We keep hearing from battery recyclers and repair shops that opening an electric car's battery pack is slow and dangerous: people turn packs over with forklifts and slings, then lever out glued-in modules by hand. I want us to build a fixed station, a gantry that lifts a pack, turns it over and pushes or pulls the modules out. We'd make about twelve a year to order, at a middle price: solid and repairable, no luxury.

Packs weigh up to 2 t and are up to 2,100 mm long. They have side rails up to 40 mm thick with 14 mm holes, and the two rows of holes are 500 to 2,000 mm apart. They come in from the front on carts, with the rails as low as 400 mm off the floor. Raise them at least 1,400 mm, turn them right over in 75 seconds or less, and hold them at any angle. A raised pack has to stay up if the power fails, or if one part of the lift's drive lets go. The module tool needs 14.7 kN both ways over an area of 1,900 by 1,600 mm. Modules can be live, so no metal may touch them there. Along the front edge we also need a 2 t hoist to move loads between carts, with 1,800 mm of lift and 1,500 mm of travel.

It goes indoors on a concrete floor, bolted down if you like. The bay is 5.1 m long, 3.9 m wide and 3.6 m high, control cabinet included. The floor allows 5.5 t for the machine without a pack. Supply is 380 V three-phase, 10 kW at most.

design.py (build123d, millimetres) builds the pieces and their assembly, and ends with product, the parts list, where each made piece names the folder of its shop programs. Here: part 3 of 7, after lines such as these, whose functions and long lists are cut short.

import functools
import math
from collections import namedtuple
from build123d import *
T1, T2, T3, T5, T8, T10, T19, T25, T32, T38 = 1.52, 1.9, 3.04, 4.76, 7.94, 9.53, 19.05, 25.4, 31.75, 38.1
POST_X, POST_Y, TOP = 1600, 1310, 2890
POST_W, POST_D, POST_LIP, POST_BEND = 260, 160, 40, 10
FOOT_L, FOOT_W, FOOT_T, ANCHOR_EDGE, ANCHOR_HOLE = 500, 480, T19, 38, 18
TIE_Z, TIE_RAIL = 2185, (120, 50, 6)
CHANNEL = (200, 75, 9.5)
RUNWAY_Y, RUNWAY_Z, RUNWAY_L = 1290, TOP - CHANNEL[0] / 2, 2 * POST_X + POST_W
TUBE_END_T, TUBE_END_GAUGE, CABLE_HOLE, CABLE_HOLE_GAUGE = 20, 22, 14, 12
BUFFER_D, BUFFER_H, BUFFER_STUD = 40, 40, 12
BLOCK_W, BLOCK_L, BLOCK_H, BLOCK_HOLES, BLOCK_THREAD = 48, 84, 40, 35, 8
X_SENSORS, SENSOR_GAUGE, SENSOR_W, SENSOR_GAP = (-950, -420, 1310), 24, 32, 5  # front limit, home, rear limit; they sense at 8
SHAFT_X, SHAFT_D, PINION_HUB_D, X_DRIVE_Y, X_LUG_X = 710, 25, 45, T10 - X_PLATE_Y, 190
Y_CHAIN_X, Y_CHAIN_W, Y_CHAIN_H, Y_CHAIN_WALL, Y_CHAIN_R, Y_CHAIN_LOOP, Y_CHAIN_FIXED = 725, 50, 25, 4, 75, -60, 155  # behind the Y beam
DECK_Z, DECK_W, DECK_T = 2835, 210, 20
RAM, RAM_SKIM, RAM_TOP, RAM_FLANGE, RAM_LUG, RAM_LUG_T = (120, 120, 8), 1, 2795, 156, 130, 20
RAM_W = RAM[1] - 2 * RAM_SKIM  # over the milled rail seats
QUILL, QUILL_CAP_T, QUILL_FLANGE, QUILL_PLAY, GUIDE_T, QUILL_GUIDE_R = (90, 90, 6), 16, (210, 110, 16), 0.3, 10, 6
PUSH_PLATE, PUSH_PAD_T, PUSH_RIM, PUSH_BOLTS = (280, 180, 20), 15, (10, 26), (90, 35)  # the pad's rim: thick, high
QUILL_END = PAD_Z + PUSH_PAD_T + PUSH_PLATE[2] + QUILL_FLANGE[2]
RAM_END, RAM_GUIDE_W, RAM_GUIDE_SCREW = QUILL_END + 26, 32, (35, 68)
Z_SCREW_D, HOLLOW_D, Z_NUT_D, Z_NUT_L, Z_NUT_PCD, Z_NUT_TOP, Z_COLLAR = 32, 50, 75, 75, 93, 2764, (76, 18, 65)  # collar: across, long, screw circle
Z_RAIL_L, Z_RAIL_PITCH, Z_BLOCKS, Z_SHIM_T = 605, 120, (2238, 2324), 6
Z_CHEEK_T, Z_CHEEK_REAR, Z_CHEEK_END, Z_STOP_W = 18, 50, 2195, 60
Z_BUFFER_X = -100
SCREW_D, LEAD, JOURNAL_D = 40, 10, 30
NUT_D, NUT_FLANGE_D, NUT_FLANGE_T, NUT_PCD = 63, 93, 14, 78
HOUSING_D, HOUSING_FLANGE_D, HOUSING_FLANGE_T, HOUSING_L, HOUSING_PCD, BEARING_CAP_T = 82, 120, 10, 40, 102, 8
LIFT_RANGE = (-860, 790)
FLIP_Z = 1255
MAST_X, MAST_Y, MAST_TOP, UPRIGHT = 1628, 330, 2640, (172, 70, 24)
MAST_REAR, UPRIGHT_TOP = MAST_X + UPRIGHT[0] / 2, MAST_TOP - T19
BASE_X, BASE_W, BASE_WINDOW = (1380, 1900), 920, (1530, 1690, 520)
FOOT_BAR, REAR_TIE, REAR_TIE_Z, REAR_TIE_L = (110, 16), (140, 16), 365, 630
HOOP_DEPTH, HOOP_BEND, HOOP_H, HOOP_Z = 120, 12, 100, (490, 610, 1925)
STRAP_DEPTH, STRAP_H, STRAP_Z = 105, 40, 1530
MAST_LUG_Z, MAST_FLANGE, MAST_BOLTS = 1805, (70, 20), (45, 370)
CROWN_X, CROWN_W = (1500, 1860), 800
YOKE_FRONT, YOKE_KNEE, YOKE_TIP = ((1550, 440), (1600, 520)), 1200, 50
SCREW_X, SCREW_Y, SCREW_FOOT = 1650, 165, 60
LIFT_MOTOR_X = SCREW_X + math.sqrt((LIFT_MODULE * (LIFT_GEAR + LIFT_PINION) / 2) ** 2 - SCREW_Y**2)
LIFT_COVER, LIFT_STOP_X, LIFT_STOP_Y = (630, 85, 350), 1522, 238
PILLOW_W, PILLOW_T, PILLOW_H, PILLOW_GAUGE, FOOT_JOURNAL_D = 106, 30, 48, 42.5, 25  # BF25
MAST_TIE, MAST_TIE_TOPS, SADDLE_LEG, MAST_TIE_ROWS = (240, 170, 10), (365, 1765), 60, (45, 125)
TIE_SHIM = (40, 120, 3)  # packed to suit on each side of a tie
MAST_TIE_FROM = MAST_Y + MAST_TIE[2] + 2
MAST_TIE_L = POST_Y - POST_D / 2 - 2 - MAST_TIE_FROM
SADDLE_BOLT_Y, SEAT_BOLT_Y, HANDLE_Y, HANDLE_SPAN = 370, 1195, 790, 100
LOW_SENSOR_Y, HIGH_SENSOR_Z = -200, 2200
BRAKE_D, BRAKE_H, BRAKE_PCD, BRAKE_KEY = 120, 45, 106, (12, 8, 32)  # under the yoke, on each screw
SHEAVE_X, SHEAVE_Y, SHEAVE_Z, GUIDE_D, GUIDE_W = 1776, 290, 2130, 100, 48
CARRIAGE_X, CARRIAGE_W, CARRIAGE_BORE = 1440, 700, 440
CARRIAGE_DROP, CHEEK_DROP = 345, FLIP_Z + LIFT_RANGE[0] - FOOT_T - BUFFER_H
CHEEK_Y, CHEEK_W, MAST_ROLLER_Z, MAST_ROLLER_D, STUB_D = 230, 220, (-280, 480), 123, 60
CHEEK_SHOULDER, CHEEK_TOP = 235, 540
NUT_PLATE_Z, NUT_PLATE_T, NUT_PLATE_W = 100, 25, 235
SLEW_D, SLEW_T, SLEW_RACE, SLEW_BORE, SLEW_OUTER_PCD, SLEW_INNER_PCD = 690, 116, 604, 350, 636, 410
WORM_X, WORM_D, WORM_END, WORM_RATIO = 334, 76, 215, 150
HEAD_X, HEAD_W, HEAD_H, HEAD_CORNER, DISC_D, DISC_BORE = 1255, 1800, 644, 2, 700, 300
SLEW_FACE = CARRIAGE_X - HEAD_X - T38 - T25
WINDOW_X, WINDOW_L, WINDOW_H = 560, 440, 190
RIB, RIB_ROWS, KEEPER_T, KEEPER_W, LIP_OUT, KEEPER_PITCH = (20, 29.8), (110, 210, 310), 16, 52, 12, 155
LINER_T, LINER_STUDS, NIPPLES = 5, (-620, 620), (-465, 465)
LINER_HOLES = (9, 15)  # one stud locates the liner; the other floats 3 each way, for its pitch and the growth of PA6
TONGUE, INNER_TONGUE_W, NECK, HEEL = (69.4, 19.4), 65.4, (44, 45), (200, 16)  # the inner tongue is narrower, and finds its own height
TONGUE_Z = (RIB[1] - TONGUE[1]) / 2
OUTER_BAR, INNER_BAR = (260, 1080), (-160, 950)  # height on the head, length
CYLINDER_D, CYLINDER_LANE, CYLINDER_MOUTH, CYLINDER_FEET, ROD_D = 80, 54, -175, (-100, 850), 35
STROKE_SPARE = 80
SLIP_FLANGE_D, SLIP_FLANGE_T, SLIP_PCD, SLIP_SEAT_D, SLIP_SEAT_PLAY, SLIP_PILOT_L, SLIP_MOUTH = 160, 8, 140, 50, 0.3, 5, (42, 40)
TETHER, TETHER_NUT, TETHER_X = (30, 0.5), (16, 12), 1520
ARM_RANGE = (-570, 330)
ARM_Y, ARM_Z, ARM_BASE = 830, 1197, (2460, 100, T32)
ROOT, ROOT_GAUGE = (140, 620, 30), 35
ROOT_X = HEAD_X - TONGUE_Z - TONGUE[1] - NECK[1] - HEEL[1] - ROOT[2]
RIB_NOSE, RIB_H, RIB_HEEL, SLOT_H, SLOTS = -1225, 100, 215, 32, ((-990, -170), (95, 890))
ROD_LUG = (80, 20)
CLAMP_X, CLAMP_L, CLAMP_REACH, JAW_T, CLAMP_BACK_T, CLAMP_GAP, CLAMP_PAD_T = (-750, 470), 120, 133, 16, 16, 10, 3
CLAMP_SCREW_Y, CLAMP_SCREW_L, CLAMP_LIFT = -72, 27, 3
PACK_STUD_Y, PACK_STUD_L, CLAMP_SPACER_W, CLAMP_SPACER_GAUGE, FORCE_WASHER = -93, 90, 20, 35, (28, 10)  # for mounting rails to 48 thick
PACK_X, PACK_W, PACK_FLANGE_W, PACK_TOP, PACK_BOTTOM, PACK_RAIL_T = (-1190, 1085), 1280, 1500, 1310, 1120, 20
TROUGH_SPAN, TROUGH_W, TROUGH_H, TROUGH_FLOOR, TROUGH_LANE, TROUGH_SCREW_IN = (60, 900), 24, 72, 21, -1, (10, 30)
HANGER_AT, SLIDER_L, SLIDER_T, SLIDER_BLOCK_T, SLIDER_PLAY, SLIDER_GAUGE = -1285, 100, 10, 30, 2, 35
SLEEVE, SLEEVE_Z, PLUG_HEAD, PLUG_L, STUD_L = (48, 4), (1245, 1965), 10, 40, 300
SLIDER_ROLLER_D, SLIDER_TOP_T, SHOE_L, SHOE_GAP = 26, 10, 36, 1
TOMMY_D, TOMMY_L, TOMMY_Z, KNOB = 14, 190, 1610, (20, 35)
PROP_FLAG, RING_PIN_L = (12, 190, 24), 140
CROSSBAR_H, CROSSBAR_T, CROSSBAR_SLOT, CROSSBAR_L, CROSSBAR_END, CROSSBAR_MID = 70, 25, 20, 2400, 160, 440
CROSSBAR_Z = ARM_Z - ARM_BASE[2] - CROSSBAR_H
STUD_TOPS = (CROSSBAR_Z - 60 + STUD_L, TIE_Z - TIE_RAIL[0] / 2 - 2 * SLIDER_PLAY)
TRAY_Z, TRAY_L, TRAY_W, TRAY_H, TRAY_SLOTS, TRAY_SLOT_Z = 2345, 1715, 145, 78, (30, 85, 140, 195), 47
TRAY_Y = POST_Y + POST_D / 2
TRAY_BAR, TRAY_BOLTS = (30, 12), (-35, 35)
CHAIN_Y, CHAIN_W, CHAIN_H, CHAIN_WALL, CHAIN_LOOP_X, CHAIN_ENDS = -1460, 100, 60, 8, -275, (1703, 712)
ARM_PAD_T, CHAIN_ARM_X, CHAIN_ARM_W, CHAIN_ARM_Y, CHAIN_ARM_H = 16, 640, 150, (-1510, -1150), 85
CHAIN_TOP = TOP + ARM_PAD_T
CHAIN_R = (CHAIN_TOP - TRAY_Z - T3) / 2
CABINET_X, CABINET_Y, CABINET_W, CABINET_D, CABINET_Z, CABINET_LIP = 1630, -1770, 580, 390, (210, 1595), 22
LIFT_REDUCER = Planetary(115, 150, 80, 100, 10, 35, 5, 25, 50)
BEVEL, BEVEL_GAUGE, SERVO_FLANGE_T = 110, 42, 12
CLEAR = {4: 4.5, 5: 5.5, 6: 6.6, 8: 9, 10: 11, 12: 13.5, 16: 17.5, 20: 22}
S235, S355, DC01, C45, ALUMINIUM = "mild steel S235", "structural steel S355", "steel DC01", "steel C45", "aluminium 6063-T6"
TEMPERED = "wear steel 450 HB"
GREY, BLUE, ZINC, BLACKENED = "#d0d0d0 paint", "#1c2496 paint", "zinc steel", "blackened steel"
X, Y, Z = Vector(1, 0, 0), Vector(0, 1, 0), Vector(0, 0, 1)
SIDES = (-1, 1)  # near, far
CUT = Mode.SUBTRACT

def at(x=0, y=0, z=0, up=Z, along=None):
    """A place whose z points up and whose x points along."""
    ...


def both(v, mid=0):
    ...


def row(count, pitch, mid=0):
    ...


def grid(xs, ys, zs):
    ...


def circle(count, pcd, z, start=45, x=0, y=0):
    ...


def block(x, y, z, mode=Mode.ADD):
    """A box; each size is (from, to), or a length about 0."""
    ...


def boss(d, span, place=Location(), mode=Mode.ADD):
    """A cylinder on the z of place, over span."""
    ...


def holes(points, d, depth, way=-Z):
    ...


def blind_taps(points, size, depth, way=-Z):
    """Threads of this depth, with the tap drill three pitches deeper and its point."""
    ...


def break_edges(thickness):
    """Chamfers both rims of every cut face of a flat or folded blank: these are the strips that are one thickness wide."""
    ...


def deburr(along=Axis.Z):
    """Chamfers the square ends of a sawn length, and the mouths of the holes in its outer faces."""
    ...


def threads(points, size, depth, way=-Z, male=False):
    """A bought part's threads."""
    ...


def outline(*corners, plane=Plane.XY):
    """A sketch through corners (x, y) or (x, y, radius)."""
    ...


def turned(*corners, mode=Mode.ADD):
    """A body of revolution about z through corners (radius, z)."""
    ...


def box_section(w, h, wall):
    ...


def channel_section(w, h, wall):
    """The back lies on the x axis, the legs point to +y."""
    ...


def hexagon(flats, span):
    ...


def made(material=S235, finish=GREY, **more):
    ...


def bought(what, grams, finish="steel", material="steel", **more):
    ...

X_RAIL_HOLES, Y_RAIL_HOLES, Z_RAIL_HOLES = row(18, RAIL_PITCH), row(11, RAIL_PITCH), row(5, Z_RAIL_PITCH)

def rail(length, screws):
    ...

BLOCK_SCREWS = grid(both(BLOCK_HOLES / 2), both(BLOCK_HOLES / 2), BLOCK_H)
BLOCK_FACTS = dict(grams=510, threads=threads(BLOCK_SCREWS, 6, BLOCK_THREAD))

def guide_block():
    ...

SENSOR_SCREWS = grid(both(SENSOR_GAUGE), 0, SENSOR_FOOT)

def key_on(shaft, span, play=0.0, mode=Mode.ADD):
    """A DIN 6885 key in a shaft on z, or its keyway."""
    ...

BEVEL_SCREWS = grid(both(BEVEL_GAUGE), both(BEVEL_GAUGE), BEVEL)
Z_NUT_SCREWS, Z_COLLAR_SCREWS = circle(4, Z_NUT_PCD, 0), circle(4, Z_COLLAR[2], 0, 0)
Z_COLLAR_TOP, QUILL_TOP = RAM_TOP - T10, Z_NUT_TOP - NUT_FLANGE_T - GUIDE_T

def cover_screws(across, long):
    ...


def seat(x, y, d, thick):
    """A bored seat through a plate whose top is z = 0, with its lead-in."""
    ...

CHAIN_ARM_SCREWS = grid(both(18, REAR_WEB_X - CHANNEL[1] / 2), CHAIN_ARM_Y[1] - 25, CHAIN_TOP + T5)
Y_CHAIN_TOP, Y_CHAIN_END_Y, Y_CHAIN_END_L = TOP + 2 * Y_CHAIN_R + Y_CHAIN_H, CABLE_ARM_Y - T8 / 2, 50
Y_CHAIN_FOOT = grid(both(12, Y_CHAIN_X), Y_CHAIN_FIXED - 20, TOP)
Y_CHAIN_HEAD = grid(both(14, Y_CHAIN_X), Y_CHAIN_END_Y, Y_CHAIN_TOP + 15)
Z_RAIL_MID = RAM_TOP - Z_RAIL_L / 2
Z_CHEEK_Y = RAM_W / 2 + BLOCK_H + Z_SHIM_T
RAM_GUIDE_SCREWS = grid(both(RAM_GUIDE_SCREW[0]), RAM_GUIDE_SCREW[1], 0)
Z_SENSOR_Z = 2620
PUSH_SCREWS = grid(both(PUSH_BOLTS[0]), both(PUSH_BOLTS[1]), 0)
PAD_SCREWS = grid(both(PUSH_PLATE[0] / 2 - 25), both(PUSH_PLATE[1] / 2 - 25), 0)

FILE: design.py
@made(S355)
def make_z_cheek():
    with BuildPart() as p:
        block((-RAM_LUG, Z_CHEEK_REAR), (Z_CHEEK_END, DECK_Z), Z_CHEEK_T)
        holes([(x, y + z, Z_CHEEK_T / 2) for z in Z_BLOCKS for x, y, _ in BLOCK_SCREWS], CLEAR[6], Z_CHEEK_T)
        holes([(x + Z_BUFFER_X + 10, Z_SENSOR_Z, Z_CHEEK_T / 2) for x, _, _ in SENSOR_SCREWS], 5, Z_CHEEK_T)
        deburr(Axis.Y)
    return p.part


@made()
def make_z_stop():
    with BuildPart() as p:
        block(Z_STOP_W, 2 * Z_CHEEK_Y, (-20, 0))
        holes([(0, 0, 0)], 8, 20)
    return p.part


@made(finish="steel")  # each is ground to the gap that is found between its block and the welded cheek
def make_z_shim():
    with BuildPart() as p:
        block(BLOCK_L - 26, BLOCK_W, (BLOCK_H, BLOCK_H + Z_SHIM_T))
        holes(BLOCK_SCREWS, CLEAR[6], Z_SHIM_T, Z)
    return p.part


@made(S355)
def make_ram():
    long = Z_COLLAR_TOP - RAM_END
    with BuildPart() as p:
        extrude(box_section(*RAM), amount=long)
        block(RAM[0], RAM_W, (0, long), Mode.INTERSECT)
        for s in SIDES:
            holes(grid(0, s * RAM_W / 2, tuple(Z_RAIL_MID - RAM_END + z for z in Z_RAIL_HOLES)), 6, RAM[2], -s * Y)
    return p.part


@made(S355)
def make_ram_cap():
    with BuildPart() as p:
        with BuildSketch():
            RectangleRounded(RAM[0] - 4, RAM_W - 2, 1.5 * RAM[2])
            Circle(SCREW_D / 2 + 3, mode=CUT)
        extrude(amount=-T10)
        holes(Z_COLLAR_SCREWS, CLEAR[6], T10)  # the collar finds the screw's axis before it is tightened
    return p.part


@made(S355)
def make_ram_lug():
    with BuildPart() as p:
        block((-RAM_LUG, -RAM[0] / 2), RAM_W, (-RAM_LUG_T, 0))
    return p.part


@made(S355)
def make_ram_flange():
    with BuildPart() as p:
        with BuildSketch():
            RectangleRounded(RAM_FLANGE, RAM_FLANGE, 10)
            RectangleRounded(*[RAM[0] - 2 * RAM[2] + 2] * 2, RAM[2] / 2, mode=CUT)
        extrude(amount=-T10)
        with PolarLocations(0, 4):
            holes(RAM_GUIDE_SCREWS, CLEAR[6], T10)
    return p.part


@made("phosphor bronze", "bronze")
def make_ram_guide():
    """One of the four that are set against the quill."""
    inside = QUILL[0] / 2 + QUILL_PLAY
    with BuildPart() as p:
        block(QUILL[0], (inside, inside + RAM_GUIDE_W), (-GUIDE_T, 0))
        holes(RAM_GUIDE_SCREWS, 6, GUIDE_T)
    return p.part


@made(S355, ZINC)  # cold-drawn tube, greased
def make_quill():
    with BuildPart() as p:
        extrude(box_section(*QUILL), amount=QUILL_TOP - QUILL_CAP_T - QUILL_END)
    return p.part


@made(S355, ZINC)
def make_quill_cap():
    with BuildPart() as p:
        block(*QUILL[:2], (-QUILL_CAP_T, 0))
        seat(0, 0, Z_NUT_D + 1, QUILL_CAP_T)
        holes(Z_NUT_SCREWS, 8, QUILL_CAP_T)
    return p.part


@made("phosphor bronze", "bronze")
def make_quill_guide():
    """It runs inside the ram, and is milled to suit it."""
    inside = RAM[0] - 2 * RAM[2]
    with BuildPart() as p:
        with BuildSketch():
            RectangleRounded(inside, inside, QUILL_GUIDE_R)
            Rectangle(*[inside - 2 * QUILL_PLAY] * 2, mode=Mode.INTERSECT)
        extrude(amount=-GUIDE_T)
        seat(0, 0, Z_NUT_D + 1, GUIDE_T)
        holes(Z_NUT_SCREWS, CLEAR[8], GUIDE_T)
    return p.part


@made(S355, ZINC)
def make_quill_flange():
    with BuildPart() as p:
        block(*QUILL_FLANGE[:2], (-QUILL_FLANGE[2], 0))
        holes(PUSH_SCREWS, CLEAR[12], QUILL_FLANGE[2])
        holes([(0, 0, 0)], 14, QUILL_FLANGE[2])  # vent
    return p.part


@made(S355, ZINC)  # a pulling tool takes its place on the same four screws; its corners are rounded to suit the pad's milled pocket, and both are drawn square
def make_push_plate():
    with BuildPart() as p:
        block(*PUSH_PLATE[:2], (-PUSH_PLATE[2], 0))
        holes(PUSH_SCREWS, 12, PUSH_PLATE[2])
        holes(PAD_SCREWS, CLEAR[5], PUSH_PLATE[2])
    return p.part


@made("acetal (POM)", "#dcdcdc plastic")
def make_push_pad():
    """Its rim covers the steel plate's edges, and stands higher than the heads of the pad's screws."""
    (long, wide, _), (rim, high) = PUSH_PLATE, PUSH_RIM
    with BuildPart() as p:
        block(long + 2 * rim, wide + 2 * rim, (-PUSH_PAD_T, high))
        block(long + 1, wide + 1, (0, high), CUT)
        holes(PAD_SCREWS, 5, PUSH_PAD_T)
    return p.part


@bought("linear guide HGR25 x 605 with two HGH25CA", 1950)
def make_z_rail():
    return rail(Z_RAIL_L, Z_RAIL_HOLES)


@bought("linear guide HGR25 x 605 with two HGH25CA", **BLOCK_FACTS)
def make_z_block():
    return guide_block()


# ---------------------------------------------------------------- Cable chain
TRAY_SCREW = (8, -TRAY_W + 12)
CHAIN_FOOT = grid(CHAIN_ENDS[0] - 25, both(25, CHAIN_Y), TRAY_Z + T3)
CHAIN_HEAD = grid(CHAIN_ENDS[1] - 25, both(25, CHAIN_Y), CHAIN_TOP)


@made(DC01, "#e0e0e0 paint")
def make_chain_tray():
    """One half; its back lies on y = 0."""
    end = TRAY_L / 2
    with BuildPart() as p:
        extrude(outline((0, 0, 2 * T3), (0, TRAY_H), (-T3, TRAY_H), (-T3, T3, T3), (-TRAY_W, T3), (-TRAY_W, 0), plane=Plane.YZ), amount=end, both=True)
        with BuildSketch(Plane.XZ):
            with Locations(*[(x, TRAY_SLOT_Z) for s in TRAY_SLOTS for x in both(end - s)]):
                SlotOverall(42, CLEAR[8], rotation=90)
        extrude(amount=T3, mode=CUT)
        break_edges(T3)
        holes(grid(both(end - TRAY_SCREW[0]), TRAY_SCREW[1], T3), CLEAR[5], T3)
        holes([(x - end, y + TRAY_Y, T3) for x, y, _ in CHAIN_FOOT], CLEAR[6], T3)
    return p.part


TRAY_POST_Y = -POST_Y - TIE_RAIL[1] / 2

@made()
def make_tray_post():
    with BuildPart() as p:
        block(TRAY_BAR[0], (-TRAY_BAR[1], 0), (-TIE_RAIL[0] / 2, TRAY_Z - TRAY_BAR[1] - TIE_Z))
        holes(grid(0, 0, TRAY_BOLTS), CLEAR[6], TRAY_BAR[1], -Y)
    return p.part


@made()
def make_tray_arm():
    with BuildPart() as p:
        block(TRAY_BAR[0], (-TRAY_W, TRAY_POST_Y + TRAY_Y), (-TRAY_BAR[1], 0))
        holes(grid(both(TRAY_SCREW[0]), TRAY_SCREW[1], 0), 5, TRAY_BAR[1])
    return p.part


@made()
def make_tray_knee():
    with BuildPart() as p:
        extrude(outline((0, -85), (0, -60), (105, 0), (150, 0)), amount=T10 / 2, both=True)
    return p.part


@made()
def make_chain_arm():
    y0, y1 = CHAIN_ARM_Y
    with BuildPart() as p:
        extrude(outline((y1, 0), (y1, T5), (y0 + T5, T5, T5), (y0 + T5, CHAIN_ARM_H), (y0, CHAIN_ARM_H), (y0, 0, 2 * T5), plane=Plane.YZ), amount=CHAIN_ARM_W / 2, both=True)
        holes([(0, y0, 58)], 36, T5, Y)
        holes(grid(both(50), y0, 45), CLEAR[10], T5, Y)
        holes([(x - CHAIN_ARM_X, y, T5) for x, y, _ in CHAIN_ARM_SCREWS], CLEAR[8], T5)
        holes([(x - CHAIN_ARM_X, y, T5) for x, y, _ in CHAIN_HEAD], CLEAR[6], T5)
        break_edges(T5)
    return p.part


@made()
def make_chain_arm_pad():
    with BuildPart() as p:
        block(CHANNEL[1], 50, (0, ARM_PAD_T))
        holes(grid(both(18), 0, ARM_PAD_T), CLEAR[8], ARM_PAD_T)
    return p.part


def chain_side(plane, loop, ends, low, top, high, inset=0):
    """A chain seen from the side, less inset on its inner and outer face; ends: of its lower and its upper run."""
    mid, outer = (low + top) / 2, (top - low) / 2 - inset
    inner = outer - high + 2 * inset
    with BuildSketch(plane) as sketch:
        with BuildLine():
            for s, end in zip(SIDES, ends):
                Polyline((loop, mid + s * outer), (end, mid + s * outer), (end, mid + s * inner), (loop, mid + s * inner))
            for r in (outer, inner):
                ThreePointArc((loop, mid - r), (loop - r, mid), (loop, mid + r))
        make_face()
    return sketch.sketch


CHAIN, CHAIN_END_L = "closed energy chain 100 x 60, radius 250, with steel end brackets", 60  # the fixed bracket is drawn in one with the links


@bought(CHAIN, 600, "#161616 paint", threads=threads(CHAIN_HEAD, 6, CHAIN_WALL))
def make_chain_end():
    span, middle = (CHAIN_ENDS[1] - CHAIN_END_L, CHAIN_ENDS[1]), CHAIN_TOP - CHAIN_H / 2
    with BuildPart() as p:
        block(span, both(CHAIN_W / 2, CHAIN_Y), both(CHAIN_H / 2, middle))
        block(span, both(CHAIN_W / 2 - CHAIN_WALL, CHAIN_Y), both(CHAIN_H / 2 - CHAIN_WALL, middle), CUT)
        holes(CHAIN_HEAD, 6, CHAIN_WALL)
    return p.part


@bought(CHAIN, 9500, "#161616 plastic", "PA6-GF30", threads=threads(CHAIN_FOOT, 6, CHAIN_WALL, Z))
def make_cable_chain():
    run = (Plane.XZ.offset(-CHAIN_Y), CHAIN_LOOP_X, (CHAIN_ENDS[0], CHAIN_ENDS[1] - CHAIN_END_L), TRAY_Z + T3, CHAIN_TOP, CHAIN_H)
    with BuildPart() as p:
        extrude(chain_side(*run), amount=CHAIN_W / 2, both=True)
        extrude(chain_side(*run, CHAIN_WALL), amount=CHAIN_W / 2 - CHAIN_WALL, both=True, mode=CUT)
        with BuildSketch(Plane.XZ.offset(CHAIN_W / 2 - CHAIN_Y)):
            with Locations((CHAIN_LOOP_X, CHAIN_TOP - CHAIN_R)):
                with PolarLocations(CHAIN_R - CHAIN_H / 2, 13, 90, 195):
                    Rectangle(32, 22)
        extrude(amount=-4, mode=CUT)
        holes(CHAIN_FOOT, 6, CHAIN_WALL, Z)
    return p.part


Y_CHAIN = "closed energy chain 50 x 25, radius 75, with steel end brackets"


@bought(Y_CHAIN, 140, "#8c8c8c paint", threads=threads(Y_CHAIN_HEAD, 5, 8, -Y))
def make_y_chain_end():
    across, span, middle = both(Y_CHAIN_W / 2, Y_CHAIN_X), (Y_CHAIN_END_Y - Y_CHAIN_END_L, Y_CHAIN_END_Y), Y_CHAIN_TOP - Y_CHAIN_H / 2
    with BuildPart() as p:
        block(across, span, both(Y_CHAIN_H / 2, middle))
        block(across, (Y_CHAIN_END_Y - 8, Y_CHAIN_END_Y), (Y_CHAIN_TOP, Y_CHAIN_TOP + 25))
        block(both(Y_CHAIN_W / 2 - Y_CHAIN_WALL, Y_CHAIN_X), span, both(Y_CHAIN_H / 2 - Y_CHAIN_WALL, middle), CUT)
        holes(Y_CHAIN_HEAD, 5, 8, -Y)
    return p.part


@bought(Y_CHAIN, 900, "#8c8c8c plastic", "PA6-GF30", threads=threads(Y_CHAIN_FOOT, 5, Y_CHAIN_WALL, Z))
def make_y_chain():
    run = (Plane.YZ.offset(Y_CHAIN_X), Y_CHAIN_LOOP, (Y_CHAIN_FIXED, Y_CHAIN_END_Y - Y_CHAIN_END_L), TOP, Y_CHAIN_TOP, Y_CHAIN_H)
    with BuildPart() as p:
        extrude(chain_side(*run), amount=Y_CHAIN_W / 2, both=True)
        extrude(chain_side(*run, Y_CHAIN_WALL), amount=Y_CHAIN_W / 2 - Y_CHAIN_WALL, both=True, mode=CUT)
        holes(Y_CHAIN_FOOT, 5, Y_CHAIN_WALL, Z)
    return p.part


# ---------------------------------------------------------------- Mast
MAST_BOLT_HOLES = grid(both(MAST_BOLTS[0], MAST_X), both(MAST_BOLTS[1]), 0)
LIFT_COVER_X = sum(CROWN_X) / 2
LIFT_STOP_L = MAST_TOP - FLIP_Z - LIFT_RANGE[1] - CHEEK_SHOULDER - BUFFER_H
PILLOW_Z = SCREW_FOOT + PILLOW_T / 2


@made(S355)
def make_mast_base():
    (x0, x1), y = BASE_X, BASE_W / 2 - ANCHOR_EDGE
    with BuildPart() as p:
        with BuildSketch():
            with Locations((sum(BASE_X) / 2, 0)):
                Rectangle(x1 - x0, BASE_W)
            with Locations((sum(BASE_WINDOW[:2]) / 2, 0)):
                RectangleRounded(BASE_WINDOW[1] - BASE_WINDOW[0], BASE_WINDOW[2] - 20, 15, mode=CUT)
        extrude(amount=FOOT_T)
        holes(grid((x0 + ANCHOR_EDGE, x1 - ANCHOR_EDGE), row(4, 2 * y / 3), FOOT_T), ANCHOR_HOLE, FOOT_T)  # M16 floor anchors
        break_edges(FOOT_T)
    return p.part


def upright():
    extrude(Pos(0, 0, FOOT_T) * channel_section(*UPRIGHT), amount=UPRIGHT_TOP - FOOT_T)


@made(S355)
def make_near_upright():
    with BuildPart() as p:
        upright()
    return p.part


@made(S355)
def make_far_upright():
    with BuildPart() as p:
        upright()
        holes(grid(UPRIGHT[0] / 2, UPRIGHT[1] / 2, both(SENSOR_GAUGE, HIGH_SENSOR_Z)), 5, UPRIGHT[2], -X)
    return p.part


@made()
def make_foot_bar():
    with BuildPart() as p:
        block((0, FOOT_BAR[1]), 2 * (MAST_Y - UPRIGHT[1]), (FOOT_T, FOOT_T + FOOT_BAR[0]))
        holes([(0, y + d, PILLOW_Z) for y in both(SCREW_Y) for d in both(PILLOW_GAUGE)], 10, FOOT_BAR[1], X)
    return p.part


@made()
def make_rear_tie():
    with BuildPart() as p:
        block((0, REAR_TIE[1]), REAR_TIE_L, REAR_TIE[0])
        deburr(Axis.Y)
    return p.part


def hoop(depth, high, t):
    half = [(0, MAST_Y - t), (0, MAST_Y), (depth, MAST_Y, HOOP_BEND + t)]
    inside = [(depth - t, t - MAST_Y, HOOP_BEND), (depth - t, MAST_Y - t, HOOP_BEND)]
    extrude(outline(*half, *[(c[0], -c[1], *c[2:]) for c in half[::-1]], *inside), amount=high / 2, both=True)
    break_edges(t)


@made()
def make_hoop():
    with BuildPart() as p:
        hoop(HOOP_DEPTH, HOOP_H, T10)
        holes(grid(HOOP_DEPTH, both(SENSOR_GAUGE, LOW_SENSOR_Y), 0), 5, T10, -X)
    return p.part


@made()
def make_strap():
    with BuildPart() as p:
        hoop(STRAP_DEPTH, STRAP_H, T8)
    return p.part


@made()
def make_mast_lug():
    with BuildPart() as p:
        extrude(outline((0, -65), (85, -65), (125, -15), (125, 65), (0, 65)), amount=T19 / 2, both=True)
        holes([(58, 0, T19 / 2)], 70, T19)
    return p.part


@made()
def make_mast_flange():
    with BuildPart() as p:
        block(UPRIGHT[0], (MAST_Y, MAST_Y + MAST_FLANGE[0]), (-MAST_FLANGE[1], 0))
        holes(grid(both(MAST_BOLTS[0]), MAST_BOLTS[1], 0), 16, MAST_FLANGE[1])
    return p.part


YOKE_TIP_X = RUNWAY_L / 2 + 2 * TUBE_END_T


@made(S355)
def make_yoke():
    """The rear top beam: it leads the 30 kN with which the mast leans forward into the runways."""
    half = [*YOKE_FRONT, (YOKE_TIP_X, YOKE_KNEE), (YOKE_TIP_X, RUNWAY_Y), (YOKE_TIP_X + YOKE_TIP, RUNWAY_Y), (CROWN_X[1], CROWN_W / 2)]
    with BuildPart() as p:
        extrude(outline(*half[::-1], *[(x, -y) for x, y in half]), amount=T19)
        break_edges(T19)
        holes(grid(SCREW_X, both(SCREW_Y), 0), HOUSING_D + 6, T19, Z)
        holes([(LIFT_MOTOR_X, 0, 0)], LIFT_REDUCER.d + 10, T19, Z)
        holes(MAST_BOLT_HOLES, CLEAR[16], T19, Z)
        holes([q for y in both(SCREW_Y) for q in circle(4, BRAKE_PCD, 0, x=SCREW_X, y=y)], 6, T19, Z)
    return p.part


@made(S355)
def make_crown():
    with BuildPart() as p:
        block(CROWN_X, CROWN_W, (-T25, 0))
        break_edges(T25)
        for y in both(SCREW_Y):
            seat(SCREW_X, y, HOUSING_D, T25)
            holes(circle(4, HOUSING_PCD, 0, x=SCREW_X, y=y), 8, T25)
        seat(LIFT_MOTOR_X, 0, LIFT_REDUCER.pilot, T25)
        holes(circle(4, LIFT_REDUCER.pcd, 0, x=LIFT_MOTOR_X) + grid(LIFT_STOP_X, both(LIFT_STOP_Y), 0), CLEAR[10], T25)
        holes(MAST_BOLT_HOLES, CLEAR[16], T25)
        holes([(x + LIFT_COVER_X, y, 0) for x, y, _ in cover_screws(LIFT_COVER[0], LIFT_COVER[2])], 5, T25)
    return p.part


@made(finish=ZINC)
def make_lift_stop():
    with BuildPart() as p:
        boss(BUFFER_D, (-LIFT_STOP_L, 0))
        blind_taps([(0, 0, 0)], 10, 24)
        blind_taps([(0, 0, -LIFT_STOP_L)], 8, 16, Z)
    return p.part


PILLOW = "ball screw support BF25 with floating sensor bearing 6205, 24 V, 48 pulses a turn"
PILLOW_SEATS = grid(-11, both(PILLOW_GAUGE), 0)


@bought(PILLOW, 1300, BLACKENED)
def make_pillow_block():
    with BuildPart() as p:
        block((PILLOW_H - 70, PILLOW_H), PILLOW_W, PILLOW_T)
        block((PILLOW_H - 80, 0), 64, PILLOW_T)
        boss(36.1, both(PILLOW_T), mode=CUT)
        boss(44.1, both(4.05), mode=CUT)
        holes(PILLOW_SEATS, CLEAR[10], 70, X)
        holes(PILLOW_SEATS, 17, 11, -X)
    return p.part


@bought(PILLOW, 60)
def make_pillow_ring():
    with BuildPart() as p:
        boss(36, both(7.5))
        boss(44, both(4))
        boss(FOOT_JOURNAL_D, both(PILLOW_T), mode=CUT)
    return p.part


@made()
def make_guide_arm():
    with BuildPart() as p:
        block((MAST_REAR - SHEAVE_X, 20), 40, (-10, 0))
        holes([(0, 0, 0)], 10, 10)
    return p.part


@made("aluminium 6061-T6", "#d8d8d8 anodised aluminium")
def make_cable_guide():
    with BuildPart() as p:
        turned((CLEAR[10] / 2, 0), (GUIDE_D / 2, 0), (GUIDE_D / 2, 4), (GUIDE_D / 2 - 12, 4), (GUIDE_D / 2 - 12, GUIDE_W - 4),
               (GUIDE_D / 2, GUIDE_W - 4), (GUIDE_D / 2, GUIDE_W), (CLEAR[10] / 2, GUIDE_W))
    return p.part


# Mast ties: channels, open below, from the mast to the rear posts
def mast_tie():
    """Its back is on top, at y = 0; z runs from the mast to the post."""
    extrude(channel_section(*MAST_TIE), amount=MAST_TIE_L)
    for s in SIDES:
        holes(grid(s * MAST_TIE[0] / 2, MAST_TIE_ROWS, (SADDLE_BOLT_Y - MAST_TIE_FROM, SEAT_BOLT_Y - MAST_TIE_FROM)), 10, MAST_TIE[2], -s * X)


@made()
def make_upper_mast_tie():
    with BuildPart() as p:
        mast_tie()
    return p.part


@made()
def make_lower_mast_tie():
    with BuildPart() as p:
        mast_tie()
        holes(grid(0, 0, both(HANDLE_SPAN / 2, HANDLE_Y - MAST_TIE_FROM)), CLEAR[8], MAST_TIE[2], Y)
    return p.part


SEAT_W, SADDLE_W = both(2 * (MAST_TIE[2] + TIE_SHIM[2]), MAST_TIE[0])


@made(finish=ZINC)
def make_tie_shim():
    with BuildPart() as p:
        block(*TIE_SHIM)
        holes(grid(0, both((MAST_TIE_ROWS[1] - MAST_TIE_ROWS[0]) / 2), TIE_SHIM[2] / 2), CLEAR[10], TIE_SHIM[2])
    return p.part


def tie_channel(wide, span, bolt):
    """Upright, with its legs toward +y; z = 0 is the top of the tie."""
    with BuildPart() as p:
        extrude(Pos(0, 0, span[0]) * channel_section(wide, SADDLE_LEG, MAST_TIE[2]), amount=span[1] - span[0])
        holes(grid(wide / 2, bolt, tuple(-z for z in MAST_TIE_ROWS)), CLEAR[10], wide, -X)
    return p.part


@made()
def make_tie_saddle():
    return tie_channel(SADDLE_W, (-MAST_TIE[1], 0), SADDLE_BOLT_Y - MAST_Y)


@made()
def make_tie_seat():
    return tie_channel(SEAT_W, (-MAST_TIE[1], -MAST_TIE[2]), POST_Y - POST_D / 2 - SEAT_BOLT_Y)


HANDLE_FEET = grid(both(HANDLE_SPAN / 2), 0, 0)


@bought("bow handle, 100 between M8 inserts", 70, "black plastic", "PA6-GF30", threads=threads(HANDLE_FEET, 8, 14, Z))
def make_handle():
    with BuildPart() as p:
        with BuildLine(Plane.XZ):
            FilletPolyline((-HANDLE_SPAN / 2, 0), (-HANDLE_SPAN / 2, 42), (HANDLE_SPAN / 2, 42), (HANDLE_SPAN / 2, 0), radius=22)
        with BuildSketch():
            with Locations(HANDLE_FEET[0]):
                Circle(11)
        sweep()
        holes(HANDLE_FEET, 8, 14, Z)
    return p.part


# ---------------------------------------------------------------- Carriage and slewing drive; z points to the front, x to the near side
SLEW_BOLTS, RING_BOLTS = circle(12, SLEW_OUTER_PCD, SLEW_T - 18, 0)[1:], circle(12, SLEW_INNER_PCD, SLEW_FACE + 22 - 130, 15)
CARRIAGE_PORT, CHEEK_BUFFER_X = (200, -312), 1495
CHEEK_X = CARRIAGE_X + T25
SLEW = f"enclosed worm slewing reducer, 690 across, {WORM_RATIO}:1, self-locking, with lip seals"
WORM_Z = SLEW_T / 2
WORM_PLACE = at(WORM_X, -WORM_END, WORM_Z, -Y, X)
WORM_SCREWS = [tuple((WORM_PLACE * Pos(x, y, 0)).position) for x, y, _ in BEVEL_SCREWS]


@made(S355)
def make_carriage_plate():
    r = CARRIAGE_W / 2
    with BuildPart() as p:
        with BuildSketch():
            with BuildLine():
                FilletPolyline((-r, 0), (-r, -CARRIAGE_DROP), (r, -CARRIAGE_DROP), (r, 0), radius=30)
                CenterArc((0, 0), r, 0, 180)
            make_face()
            Circle(CARRIAGE_BORE / 2, mode=CUT)
            with Locations((CARRIAGE_PORT[0], -CARRIAGE_DROP)):
                SlotOverall(92, 44, rotation=90, mode=CUT)  # cable notch
        extrude(amount=-T25)
        break_edges(T25)
        holes([(x, y, 0) for x, y, _ in SLEW_BOLTS], 16, T25)
    return p.part


def cheek(up):
    """Seen from outside; up is the sign of y that points upward."""
    front, rear = CHEEK_X - MAST_X, CHEEK_X + CHEEK_W - MAST_X
    corners = ((front, -CHEEK_DROP), (rear, -CHEEK_DROP), (rear, CHEEK_TOP, 20), (-STUB_D, CHEEK_TOP, 15), (-STUB_D, CHEEK_SHOULDER, 15), (front, CHEEK_SHOULDER))
    with BuildPart() as p:
        extrude(outline(*[(c[0], up * c[1], *c[2:]) for c in corners]), amount=T25, dir=-Z)
        break_edges(T25)
        for y in MAST_ROLLER_Z:
            seat(0, up * y, STUB_D, T25)
        blind_taps([(CHEEK_BUFFER_X - MAST_X, -up * CHEEK_DROP, -T25 / 2)], 8, 16, up * Y)
    return p.part


@made(S355)
def make_near_cheek():
    return cheek(1)


@made(S355)
def make_far_cheek():
    return cheek(-1)


@made(S355)
def make_nut_plate():
    with BuildPart() as p:
        block((CHEEK_X, CHEEK_X + NUT_PLATE_W), 2 * CHEEK_Y, (0, NUT_PLATE_T))
        for y in both(SCREW_Y):
            holes([(SCREW_X, y, NUT_PLATE_T)], SCREW_D + 6, NUT_PLATE_T)
            holes(circle(4, NUT_PCD, NUT_PLATE_T, x=SCREW_X, y=y), 8, NUT_PLATE_T)
        holes([(TETHER_X, 0, NUT_PLATE_T)], CLEAR[8], NUT_PLATE_T)
    return p.part


@made(finish=ZINC)
def make_stub_washer():
    with BuildPart() as p:
        boss(STUB_D + 20, (0, T8))
        boss(CLEAR[16], (0, T8), mode=CUT)
    return p.part


def slew_ring(play, mode):
    low = RING_BOLTS[0][2]
    boss(SLEW_RACE + 2 * play, (low - play, SLEW_T - 20 + play), mode=mode)
    boss(SLEW_RACE - 50 + 2 * play, (low, SLEW_FACE), mode=mode)


def worm(play, mode):
    boss(WORM_D + 2 * play, (40 - 2 * WORM_END - play, -40 + play), WORM_PLACE, mode)
    boss(SHAFT_D + 2 * play, (-40, 0), WORM_PLACE, mode)


@bought(SLEW, 96000, GREY, "ductile iron", threads=threads(WORM_SCREWS, 8, 14, Y))
def make_slew_housing():
    with BuildPart() as p:
        turned((CARRIAGE_BORE / 2, 0), (SLEW_D / 2, 0), (SLEW_D / 2, SLEW_T, 8), (CARRIAGE_BORE / 2, SLEW_T))
        boss(SLEW_T - 4, (-2 * WORM_END, 0), WORM_PLACE)
        with Locations(WORM_PLACE):
            block(BEVEL, BEVEL, (-20, 0))
        slew_ring(0.05, CUT)
        worm(0.05, CUT)
        holes(SLEW_BOLTS, CLEAR[16], SLEW_T)
        holes(SLEW_BOLTS, 26, 30, Z)
        holes(WORM_SCREWS, 8, 14, Y)
    return p.part


@bought(SLEW, 92000)
def make_slew_ring():
    with BuildPart() as p:
        slew_ring(0, Mode.ADD)
        boss(SLEW_BORE, (0, SLEW_FACE), mode=CUT)
        with Locations((0, 0, WORM_Z)):
            Torus(WORM_X, WORM_D / 2 + 0.1, mode=CUT)  # the throat of the worm wheel
        holes(RING_BOLTS, CLEAR[16], SLEW_FACE, Z)
    return p.part


@bought(SLEW, 12000)
def make_slew_worm():
    with BuildPart() as p:
        worm(0, Mode.ADD)
        with Locations(WORM_PLACE):
            boss(SHAFT_D, (0, BEVEL - 2))
            key_on(SHAFT_D, (10, BEVEL - 10))
    return p.part


# ---------------------------------------------------------------- Head; its face is z = 0
KEEPER_SCREWS, LIP_SINK_D = row(12, KEEPER_PITCH), 22.4  # ISO 10642 M10
LINER_LEG = (KEEPER_W - RIB[0]) / 2
WAYS = tuple(s * abs(bar[0]) for s in SIDES for bar in (OUTER_BAR, INNER_BAR))
WAY_W = RIB_ROWS[1] - RIB_ROWS[0] - RIB[0]
CYLINDER_Z = CYLINDER_D / 2 + 3
CYLINDER_SCREWS = grid(CYLINDER_FEET, both(25, CYLINDER_LANE), 0)
ROOT_BACK = HEAD_X - ROOT_X - ROOT[2]
PISTON_AT = CYLINDER_MOUTH + STROKE_SPARE + ARM_RANGE[1]  # its rear face
CYLINDER = "electric cylinder 24 V 200 W, 20 kN, 2.5 mm/s, 900 stroke, self-locking screw that holds 40 kN, Hall encoder"
POD_D, POD_X, POD_Z = 56, (600, 770), -28
SLIP_SCREWS = circle(4, SLIP_PCD, SLIP_FLANGE_T)
TROUGH_SCREWS = [(x, 0, 2 * T1) for inset in TROUGH_SCREW_IN for x in (TROUGH_SPAN[0] + inset, TROUGH_SPAN[1] - inset)]


@made(S355)
def make_head_back():
    with BuildPart() as p:
        with BuildSketch():
            RectangleRounded(HEAD_W, HEAD_H, HEAD_CORNER)
            with Locations(*[(x, 0) for x in both(WINDOW_X)]):
                RectangleRounded(WINDOW_L, WINDOW_H, 40, mode=CUT)
        extrude(amount=-T38)
        holes([(0, 0, 0)], SLIP_SEAT_D, T38)  # it takes the slip ring's pilot and passes its leads
        holes(grid(KEEPER_SCREWS, tuple(s * y for s in SIDES for y in RIB_ROWS), 0), 10, T38)
        for x, d in zip(LINER_STUDS, LINER_HOLES):
            holes([q for y in WAYS for q in grid(x, both((WAY_W - LINER_LEG) / 2, y), 0)], d, T38)
        holes(grid(NIPPLES, WAYS, 0), 8, T38)
        holes([(s * x, s * y, 0) for s in SIDES for x, y, _ in CYLINDER_SCREWS], CLEAR[10], T38)
        break_edges(T38)
        blind_taps([(x, y, -T38) for x, y, _ in SLIP_SCREWS], 6, 14, Z)
        blind_taps([(-s * x, s * TROUGH_LANE, 0) for s in SIDES for x, _, _ in TROUGH_SCREWS], 5, 7)
    return p.part


@made(S355)
def make_head_disc():
    with BuildPart() as p:
        boss(DISC_D, (-T25, 0))
        boss(DISC_BORE, (-T25, 0), mode=CUT)
        break_edges(T25)
        holes([(x, y, 0) for x, y, _ in RING_BOLTS], 16, T25)
    return p.part


@made(S355)
def make_edge_rib():
    return screwed_strip(RIB[0], (0, RIB[1]))


@made(S355)
def make_edge_lip():
    screws = grid(KEEPER_SCREWS, 0, RIB[1] + KEEPER_T)
    with BuildPart() as p:
        block(HEAD_W, (-LIP_OUT, KEEPER_W / 2), (RIB[1], RIB[1] + KEEPER_T))
        with Locations(*screws):
            CounterSinkHole(CLEAR[10] / 2, LIP_SINK_D / 2, KEEPER_T, 90)
        deburr(Axis.X)
    return p.part


@bought("fork clamp bearing strip, U 30 x 16 x 5, 1800 long, with two studs", 600, "#c8c8c8 plastic", "PA6")
def make_slide_liner():
    """Its back lies against a rib, on y = 0."""
    high = RIB[1]
    with BuildPart() as p:
        extrude(outline((0, 0), (LINER_LEG, 0), (LINER_LEG, LINER_T), (LINER_T, LINER_T), (LINER_T, high - LINER_T), (LINER_LEG, high - LINER_T), (LINER_LEG, high), (0, high), plane=Plane.YZ),
                amount=HEAD_W / 2, both=True)
        for x in LINER_STUDS:
            boss(LINER_HOLES[0] - 0.1, (-10, 0), Pos(x, LINER_LEG / 2))
    return p.part


@bought("grease nipple DIN 71412 A, M8 x 1.25", 5, ZINC, threads=threads([(0, 0, 0)], 8, 6, male=True))
def make_grease_nipple():
    with BuildPart() as p:
        turned((0, -6), (4, -6), (4, 3), (2.4, 4), (2.4, 6), (3.25, 7.5), (2, 10), (0, 10))
        add(hexagon(9, (0, 3)))
    return p.part


def screwed_strip(wide, span):
    with BuildPart() as p:
        block(HEAD_W, wide, span)
        holes(grid(KEEPER_SCREWS, 0, span[1]), CLEAR[10], span[1])
        deburr(Axis.X)
    return p.part


@made(S355)
def make_middle_rib():
    return screwed_strip(RIB[0], (0, RIB[1]))


@made(S355)
def make_keeper():
    return screwed_strip(KEEPER_W, (RIB[1], RIB[1] + KEEPER_T))


@made()
def make_head_lug():
    with BuildPart() as p:
        extrude(outline((0, -30), (65, -30, 10), (65, 30, 10), (0, 30)), amount=T19 / 2, both=True)
        holes([(35, 0, T19 / 2)], 30, T19)
    return p.part


def lane(span, d, mode=Mode.ADD):
    boss(d, span, at(0, CYLINDER_LANE, CYLINDER_Z, X), mode)


@bought(CYLINDER, 11500, GREY, "aluminium", threads=threads(CYLINDER_SCREWS, 10, 16, Z))
def make_arm_cylinder():
    with BuildPart() as p:
        lane((CYLINDER_MOUTH, CYLINDER_FEET[1] + 20), CYLINDER_D)
        for x in CYLINDER_FEET:
            block(both(15, x), both(CYLINDER_D / 2 - 4, CYLINDER_LANE), (0, CYLINDER_Z - 15))
        boss(POD_D, POD_X, at(0, CYLINDER_LANE - 20, POD_Z, X))
        block((POD_X[1] - 40, POD_X[1]), both(18, CYLINDER_LANE - 10), (POD_Z, 12))
        lane((CYLINDER_MOUTH, PISTON_AT), ROD_D + 0.1, CUT)
        lane((PISTON_AT - 30 - ARM_RANGE[1], PISTON_AT - ARM_RANGE[0]), 50.1, CUT)
        holes(CYLINDER_SCREWS, 10, 16, Z)
    return p.part


ROD_SHOULDER, ROD_THREAD = ROD_LUG[1] / 2 - ARM_Y, 45


@bought(CYLINDER, 4200, "chrome", threads=threads([(ROD_SHOULDER, CYLINDER_LANE, CYLINDER_Z)], 20, ROD_THREAD, -X, male=True))
def make_cylinder_rod():
    with BuildPart() as p:
        lane((ROD_SHOULDER - ROD_THREAD, ROD_SHOULDER), 20)
        lane((ROD_SHOULDER, PISTON_AT), ROD_D)
        lane((PISTON_AT - 30, PISTON_AT), 50)
    return p.part


# ---------------------------------------------------------------- Arms; the bars start under the outer edge of the root plate
def slide_bar(section, length, z):
    with BuildPart() as p:
        block((0, length), section[0], (z, z + section[1]))
    return p.part


@made(S355, "steel")  # ground on four faces; the bar is straightened after welding
def make_outer_tongue():
    return slide_bar(TONGUE, OUTER_BAR[1], TONGUE_Z)


@made(S355, "steel")
def make_inner_tongue():
    return slide_bar((INNER_TONGUE_W, TONGUE[1]), INNER_BAR[1], TONGUE_Z)


@made(S355)  # both necks are ground to height, so that an arm's two tongues lie in one plane
def make_outer_neck():
    return slide_bar(NECK, OUTER_BAR[1], TONGUE_Z + TONGUE[1])


@made(S355)
def make_inner_neck():
    return slide_bar(NECK, INNER_BAR[1], TONGUE_Z + TONGUE[1])


@made(S355)
def make_bar_heel():
    with BuildPart() as p:
        extrude(outline((0, 0), (HEEL[0], 0), (HEEL[0] - 1.5 * HEEL[1], HEEL[1]), (0, HEEL[1]), plane=Plane.XZ), amount=NECK[0] / 2, both=True)
    return p.part


@made(S355)
def make_root_plate():
    with BuildPart() as p:
        block(*ROOT[:2], (0, ROOT[2]))
        deburr(Axis.Y)
    return p.part


@made(S355)
def make_rod_lug():
    with BuildPart() as p:
        block(ROD_LUG[1], ROD_LUG[0], (5, ROOT_BACK))
        holes([(ROD_LUG[1] / 2, 0, CYLINDER_Z)], CLEAR[20], ROD_LUG[1], -X)
    return p.part


@made(TEMPERED)
def make_arm_base():
    with BuildPart() as p:
        block((ROOT_X - ARM_BASE[0], ROOT_X), ARM_BASE[1], (-ARM_BASE[2], 0))
        break_edges(ARM_BASE[2])
        holes([(HANGER_AT, 0, 0)], CLEAR[16], ARM_BASE[2])
    return p.part


@made(TEMPERED)
def make_arm_rib():
    slots = [c for x0, x1 in SLOTS for c in ((x0, 0), (x0, SLOT_H, 22), (x1, SLOT_H, 22), (x1, 0))]
    with BuildPart() as p:
        extrude(outline((RIB_NOSE, 0), *slots, (ROOT_X - 25, 0), (ROOT_X, 25), (ROOT_X, RIB_HEEL), (ROOT_X - 15, RIB_HEEL), (ROOT_X - 125, RIB_H, 20), (RIB_NOSE, RIB_H, 45)),
                amount=T25 / 2, both=True)
        break_edges(T25)
    return p.part


def wedge(out, down, toe):
    with BuildPart() as p:
        extrude(outline((0, 0), (toe[0], 0), (out, -toe[1]), (toe[2], -down), (0, -down)), amount=T19 / 2, both=True)
    return p.part


@made()
def make_root_gusset():
    return wedge(70, 120, (70, 12, 14))


@made()
def make_root_ear():
    return wedge(45, 85, (15, 70, 45))


# Pack clamp: a closed collar that slides along the arm, and is locked there by its eye screw. The pack is bolted on its stud through a mounting hole, as in the car.
# The inner face of its back is y = 0, the arm's top z = 0
RAIL_Z = JAW_T + CLAMP_PAD_T
CLAMP_Y = ARM_Y + ARM_BASE[1] / 2 + CLAMP_GAP
SPACER_SCREWS = grid(both(CLAMP_SPACER_GAUGE), CLAMP_SPACER_W / 2 - CLAMP_REACH, 0)
CLAMP_BOTTOM = -ARM_BASE[2] - CLAMP_LIFT - JAW_T
CLAMP_STRIP_SCREWS = grid(both(22), CLAMP_BACK_T, -ARM_BASE[2] / 2)


@made(S355)
def make_clamp_back():
    with BuildPart() as p:
        block(CLAMP_L, (0, CLAMP_BACK_T), (CLAMP_BOTTOM, JAW_T))
        holes(CLAMP_STRIP_SCREWS, CLEAR[6], CLAMP_BACK_T, -Y)
    return p.part


@made(S355, threads=threads([(0, PACK_STUD_Y, 0)], 12, JAW_T, Z) + threads(SPACER_SCREWS, 10, JAW_T, Z))
def make_upper_jaw():
    with BuildPart() as p:
        block(CLAMP_L, (-CLAMP_REACH, 0), (0, JAW_T))
        holes([(0, PACK_STUD_Y, 0)], 12, JAW_T, Z)
        holes(SPACER_SCREWS, 10, JAW_T, Z)
    return p.part


@made(S355)
def make_lower_jaw():
    with BuildPart() as p:
        block(CLAMP_L, (-CLAMP_REACH, 0), (CLAMP_BOTTOM, CLAMP_BOTTOM + JAW_T))
        holes([(0, CLAMP_SCREW_Y, CLAMP_BOTTOM)], 16, JAW_T, Z)
        holes(SPACER_SCREWS, CLEAR[10], -CLAMP_BOTTOM)
    return p.part


@made(S355)
def make_clamp_spacer():
    with BuildPart() as p:
        block(CLAMP_L, (-CLAMP_REACH, CLAMP_SPACER_W - CLAMP_REACH), (CLAMP_BOTTOM + JAW_T, 0))
        holes(SPACER_SCREWS, CLEAR[10], -CLAMP_BOTTOM)
    return p.part


@made("phenolic laminate", "#3a2c20 plastic")
def make_jaw_pad():
    with BuildPart() as p:
        block(CLAMP_L - 10, both(18, PACK_STUD_Y), (JAW_T, RAIL_Z))
        holes([(0, PACK_STUD_Y, RAIL_Z)], CLEAR[12], CLAMP_PAD_T)
    return p.part


@bought("stud M12 x 90, 10.9, with hexagon socket 6", 64, ZINC, threads=threads([(0, 0, 0)], 12, PACK_STUD_L, male=True))
def make_pack_stud():
    """Screwed in dry through the rail's hole, once the arms have closed in under the pack; its nut is tightened to 60 Nm."""
    with BuildPart() as p:
        boss(12, (-PACK_STUD_L, 0))
        add(hexagon(6, (-6, 0)), mode=CUT)
    return p.part


@bought("force washer M12, 60 kN, 24 V, switching at 15 kN", 45, "stainless steel", "stainless steel")
def make_force_washer():
    with BuildPart() as p:
        boss(FORCE_WASHER[0], (0, FORCE_WASHER[1]))
        boss(6, (0, FORCE_WASHER[0]), at(0, 0, FORCE_WASHER[1] / 2, X))
        boss(12.5, (0, FORCE_WASHER[1]), mode=CUT)
    return p.part


@made(finish=ZINC)
def make_clamp_strip():
    with BuildPart() as p:
        block(CLAMP_L - 30, (-CLAMP_GAP, 0), (4 - ARM_BASE[2], -4))
        holes([(x, 0, z) for x, _, z in CLAMP_STRIP_SCREWS], 6, CLAMP_GAP, -Y)
    return p.part

@bought("traction battery pack, 75 kWh", 450000, "#141414 paint", "aluminium", prop=True)
def make_battery_pack():
    long, mid = PACK_X[1] - PACK_X[0], sum(PACK_X) / 2
    with BuildPart() as p:
        for wide, low, high in ((PACK_W, PACK_BOTTOM, PACK_TOP), (PACK_FLANGE_W, ARM_Z - 45, ARM_Z + RAIL_Z)):
            with BuildSketch(Plane.XY.offset(low)):
                with Locations((mid, 0)):
                    RectangleRounded(long, wide, 55)
            extrude(amount=high - low)
        fillet(p.edges().group_by(Axis.Z)[-1], 8)
        block(both(long / 2 - 150, mid), 2 * ARM_Y - T25 - 5, (ARM_Z + RAIL_Z, ARM_Z + RAIL_Z + PACK_RAIL_T))  # mounting rails
        holes(grid(row(5, (CLAMP_X[1] - CLAMP_X[0]) / 4, sum(CLAMP_X) / 2), both(CLAMP_Y + PACK_STUD_Y), ARM_Z + RAIL_Z), 14, PACK_RAIL_T, Z)
    return p.part


# ---------------------------------------------------------------- Hanger: a slider's origin is the tie rail's axis, its y points outward
SLIDER_IN = TIE_RAIL[1] / 2 + SLIDER_PLAY
SLIDER_ROLLER_Z = (TIE_RAIL[0] + SLIDER_ROLLER_D) / 2
SLIDER_Z = (-TIE_RAIL[0] / 2 - SLIDER_PLAY - SLIDER_BLOCK_T, SLIDER_ROLLER_Z + SLIDER_ROLLER_D / 2 + SLIDER_PLAY + SLIDER_TOP_T)
SLIDER_SCREWS = grid(both(SLIDER_GAUGE), -SLIDER_IN - SLIDER_T, SLIDER_Z[0] + SLIDER_BLOCK_T / 2) + [(0, -SLIDER_IN - SLIDER_T, SLIDER_ROLLER_Z)]
SLIDER_AXLES = grid(both(SLIDER_GAUGE), -SLIDER_IN - SLIDER_T, SLIDER_ROLLER_Z)
SLIDER_TAPS = grid(both(SLIDER_GAUGE), -SLIDER_IN, 0)
CROSSBAR_W = 2 * CROSSBAR_T + CROSSBAR_SLOT


@made()
def make_slider_front():
    with BuildPart() as p:
        block(SLIDER_L, (SLIDER_IN, SLIDER_IN + SLIDER_T), SLIDER_Z)
        holes(grid(both(SLIDER_GAUGE), SLIDER_IN, 0), 10, SLIDER_T, Y)
        holes(grid(both(SLIDER_GAUGE), SLIDER_IN, SLIDER_ROLLER_Z), 8, SLIDER_T, Y)
    return p.part


@made()
def make_slider_back():
    with BuildPart() as p:
        block(SLIDER_L, (-SLIDER_IN - SLIDER_T, -SLIDER_IN), SLIDER_Z)
        holes(SLIDER_SCREWS + SLIDER_AXLES, CLEAR[8], SLIDER_T, Y)
    return p.part


@made()
def make_slider_top():
    with BuildPart() as p:
        block(SLIDER_L, 2 * SLIDER_IN, (SLIDER_Z[1] - SLIDER_TOP_T, SLIDER_Z[1]))
    return p.part


@made()
def make_slider_shoe():
    """The hanger rolls on soft tyres; under the arms' load they give, and the shoe sits down on the rail."""
    with BuildPart() as p:
        block(SHOE_L, 2 * SLIDER_IN, (TIE_RAIL[0] / 2 + SHOE_GAP, SLIDER_Z[1] - SLIDER_TOP_T))
        blind_taps([(0, -SLIDER_IN, SLIDER_ROLLER_Z)], 8, 18, Y)
    return p.part


@bought("roller 26 x 53 with polyurethane tyre and needle bearings, bore 8", 80, "#b0b0b0 plastic")
def make_slider_roller():
    with BuildPart() as p:
        boss(SLIDER_ROLLER_D, both(SLIDER_IN - 0.5))
        boss(8.05, both(SLIDER_IN), mode=CUT)
    return p.part


@made()
def make_prop_flag():
    with BuildPart() as p:
        block(PROP_FLAG[0], (SLIDER_IN + SLIDER_T - PROP_FLAG[1], SLIDER_IN + SLIDER_T), (0, PROP_FLAG[2]))
    return p.part


@made(threads=threads([(0, 0, SLIDER_BLOCK_T / 2)], 20, SLIDER_BLOCK_T) + threads(SLIDER_TAPS, 8, 18, Y))
def make_slider_bottom():
    with BuildPart() as p:
        block(SLIDER_L, 2 * SLIDER_IN, SLIDER_BLOCK_T)
        blind_taps(SLIDER_TAPS, 8, 18, Y)
        holes([(0, 0, SLIDER_BLOCK_T / 2)], 20, SLIDER_BLOCK_T)
    return p.part


@made(finish=ZINC)
def make_sleeve():
    with BuildPart() as p:
        boss(SLEEVE[0], SLEEVE_Z)
        boss(SLEEVE[0] - 2 * SLEEVE[1], SLEEVE_Z, mode=CUT)
        holes([(SLEEVE[0] / 2, 0, TOMMY_Z)], TOMMY_D + 0.5, SLEEVE[0], -X)
    return p.part


def plug_body():
    spigot = SLEEVE[0] / 2 - SLEEVE[1] - 0.2
    with BuildPart() as p:
        turned((10, -PLUG_L), (spigot - 1, -PLUG_L), (spigot, 1 - PLUG_L), (spigot, 0), (SLEEVE[0] / 2, 0), (SLEEVE[0] / 2, PLUG_HEAD), (10, PLUG_HEAD))
    return p.part


PLUG_THREAD = threads([(0, 0, PLUG_HEAD)], 20, PLUG_HEAD + PLUG_L)


# The sleeve is a turnbuckle: right hand above, left hand below. A turn lifts the crossbar 5, and it takes up 130.
@made(finish=ZINC, threads=PLUG_THREAD)
def make_sleeve_plug():
    return plug_body()


@bought("weld-in tube end M20 x 2.5 left hand, for tube 48 x 4", 410, ZINC, threads=PLUG_THREAD)
def make_lower_plug():
    return plug_body()


@made("alloy steel 42CrMo4", ZINC)
def make_tommy_bar():
    with BuildPart() as p:
        boss(TOMMY_D, both(TOMMY_L / 2))
        for s in SIDES:
            blind_taps([(0, 0, s * TOMMY_L / 2)], 8, 14, -s * Z)
    return p.part


@bought("cylindrical knob 20 x 35 with M8 stud", 80, ZINC, threads=threads([(0, 0, 0)], 8, 12, male=True))
def make_tommy_knob():
    with BuildPart() as p:
        turned((0, -12), (4, -12), (4, 0), (KNOB[0] / 2, 0), (KNOB[0] / 2, KNOB[1], 4), (0, KNOB[1]))
    return p.part


@bought("ROD M20x300", 740, ZINC)  # locked in its slider
def make_hanger_stud():
    with BuildPart() as p:
        boss(20, (-STUD_L, 0))
    return p.part


STUD_PIN_Z = CROSSBAR_Z + CROSSBAR_H / 2


@bought("threaded rod M20 x 2.5 left hand, 300 long, cross-drilled 8", 730, ZINC, threads=threads([(0, 0, 0)], 20, STUD_L, male=True))
def make_lower_stud():  # a pin through the crossbar keeps it from turning
    with BuildPart() as p:
        boss(20, (-STUD_L, 0))
        holes([(10, 0, STUD_PIN_Z - STUD_TOPS[0])], 8, 20, -X)
    return p.part


def wing_nut(size):
    with BuildPart() as p:
        wings = ((-16, 2), (16, 2), (48, 26, 8), (30, 48, 8), (14, 18), (-14, 18), (-30, 48, 8), (-48, 26, 8))
        extrude(outline(*[tuple(v * size / 20 for v in c) for c in wings], plane=Plane.XZ), amount=3.5, both=True)
        boss(size + 15, (0, size))
        boss(size, (0, size), mode=CUT)
    return p.part


@bought("wing nut M20 left hand, forged", 190, ZINC, threads=threads([(0, 0, 0)], 20, 20, Z))
def make_wing_nut():
    return wing_nut(20)


@bought("wing nut M16, forged", 110, ZINC, threads=threads([(0, 0, 0)], 16, 16, Z))
def make_pin_nut():
    return wing_nut(16)


@made(S355)
def make_crossbar_flat():
    with BuildPart() as p:
        block(CROSSBAR_T, CROSSBAR_L, (0, CROSSBAR_H))
    return p.part


@made(S355)
def make_crossbar_end():
    with BuildPart() as p:
        block(CROSSBAR_W, (CROSSBAR_L / 2, CROSSBAR_L / 2 + CROSSBAR_END), (0, CROSSBAR_H))
        holes([(0, POST_Y, CROSSBAR_H)], CLEAR[20], CROSSBAR_H)
        holes([(CROSSBAR_W / 2, POST_Y, CROSSBAR_H / 2)], 8, CROSSBAR_W, -X)
    return p.part


@made()
def make_crossbar_filler():
    with BuildPart() as p:
        block(CROSSBAR_SLOT, CROSSBAR_MID, (0, CROSSBAR_H))
    return p.part


@bought("eye bolt M16 x 140, long shank", 290, ZINC, threads=threads([(0, 0, -RING_PIN_L)], 16, 45, Z, male=True))
def make_ring_pin():  # it bolts an arm's tip to the crossbar, and is taken right out before the hanger is parked
    with BuildPart() as p:
        turned((0, -RING_PIN_L), (7, -RING_PIN_L), (8, 1 - RING_PIN_L), (8, 0), (15, 0), (15, 14), (0, 14))
        with Locations(at(0, 0, 44, Y)):
            Torus(32, 5)
    return p.part


# ---------------------------------------------------------------- Cabinet; drawn about its middle, the door toward -y
CABINET_BEND, DOOR_RETURN, BODY_Z = 2, 14, (CABINET_Z[0] + T2, CABINET_Z[1] - T2)
FRONT, SIDE_WALL = -CABINET_D / 2, CABINET_W / 2
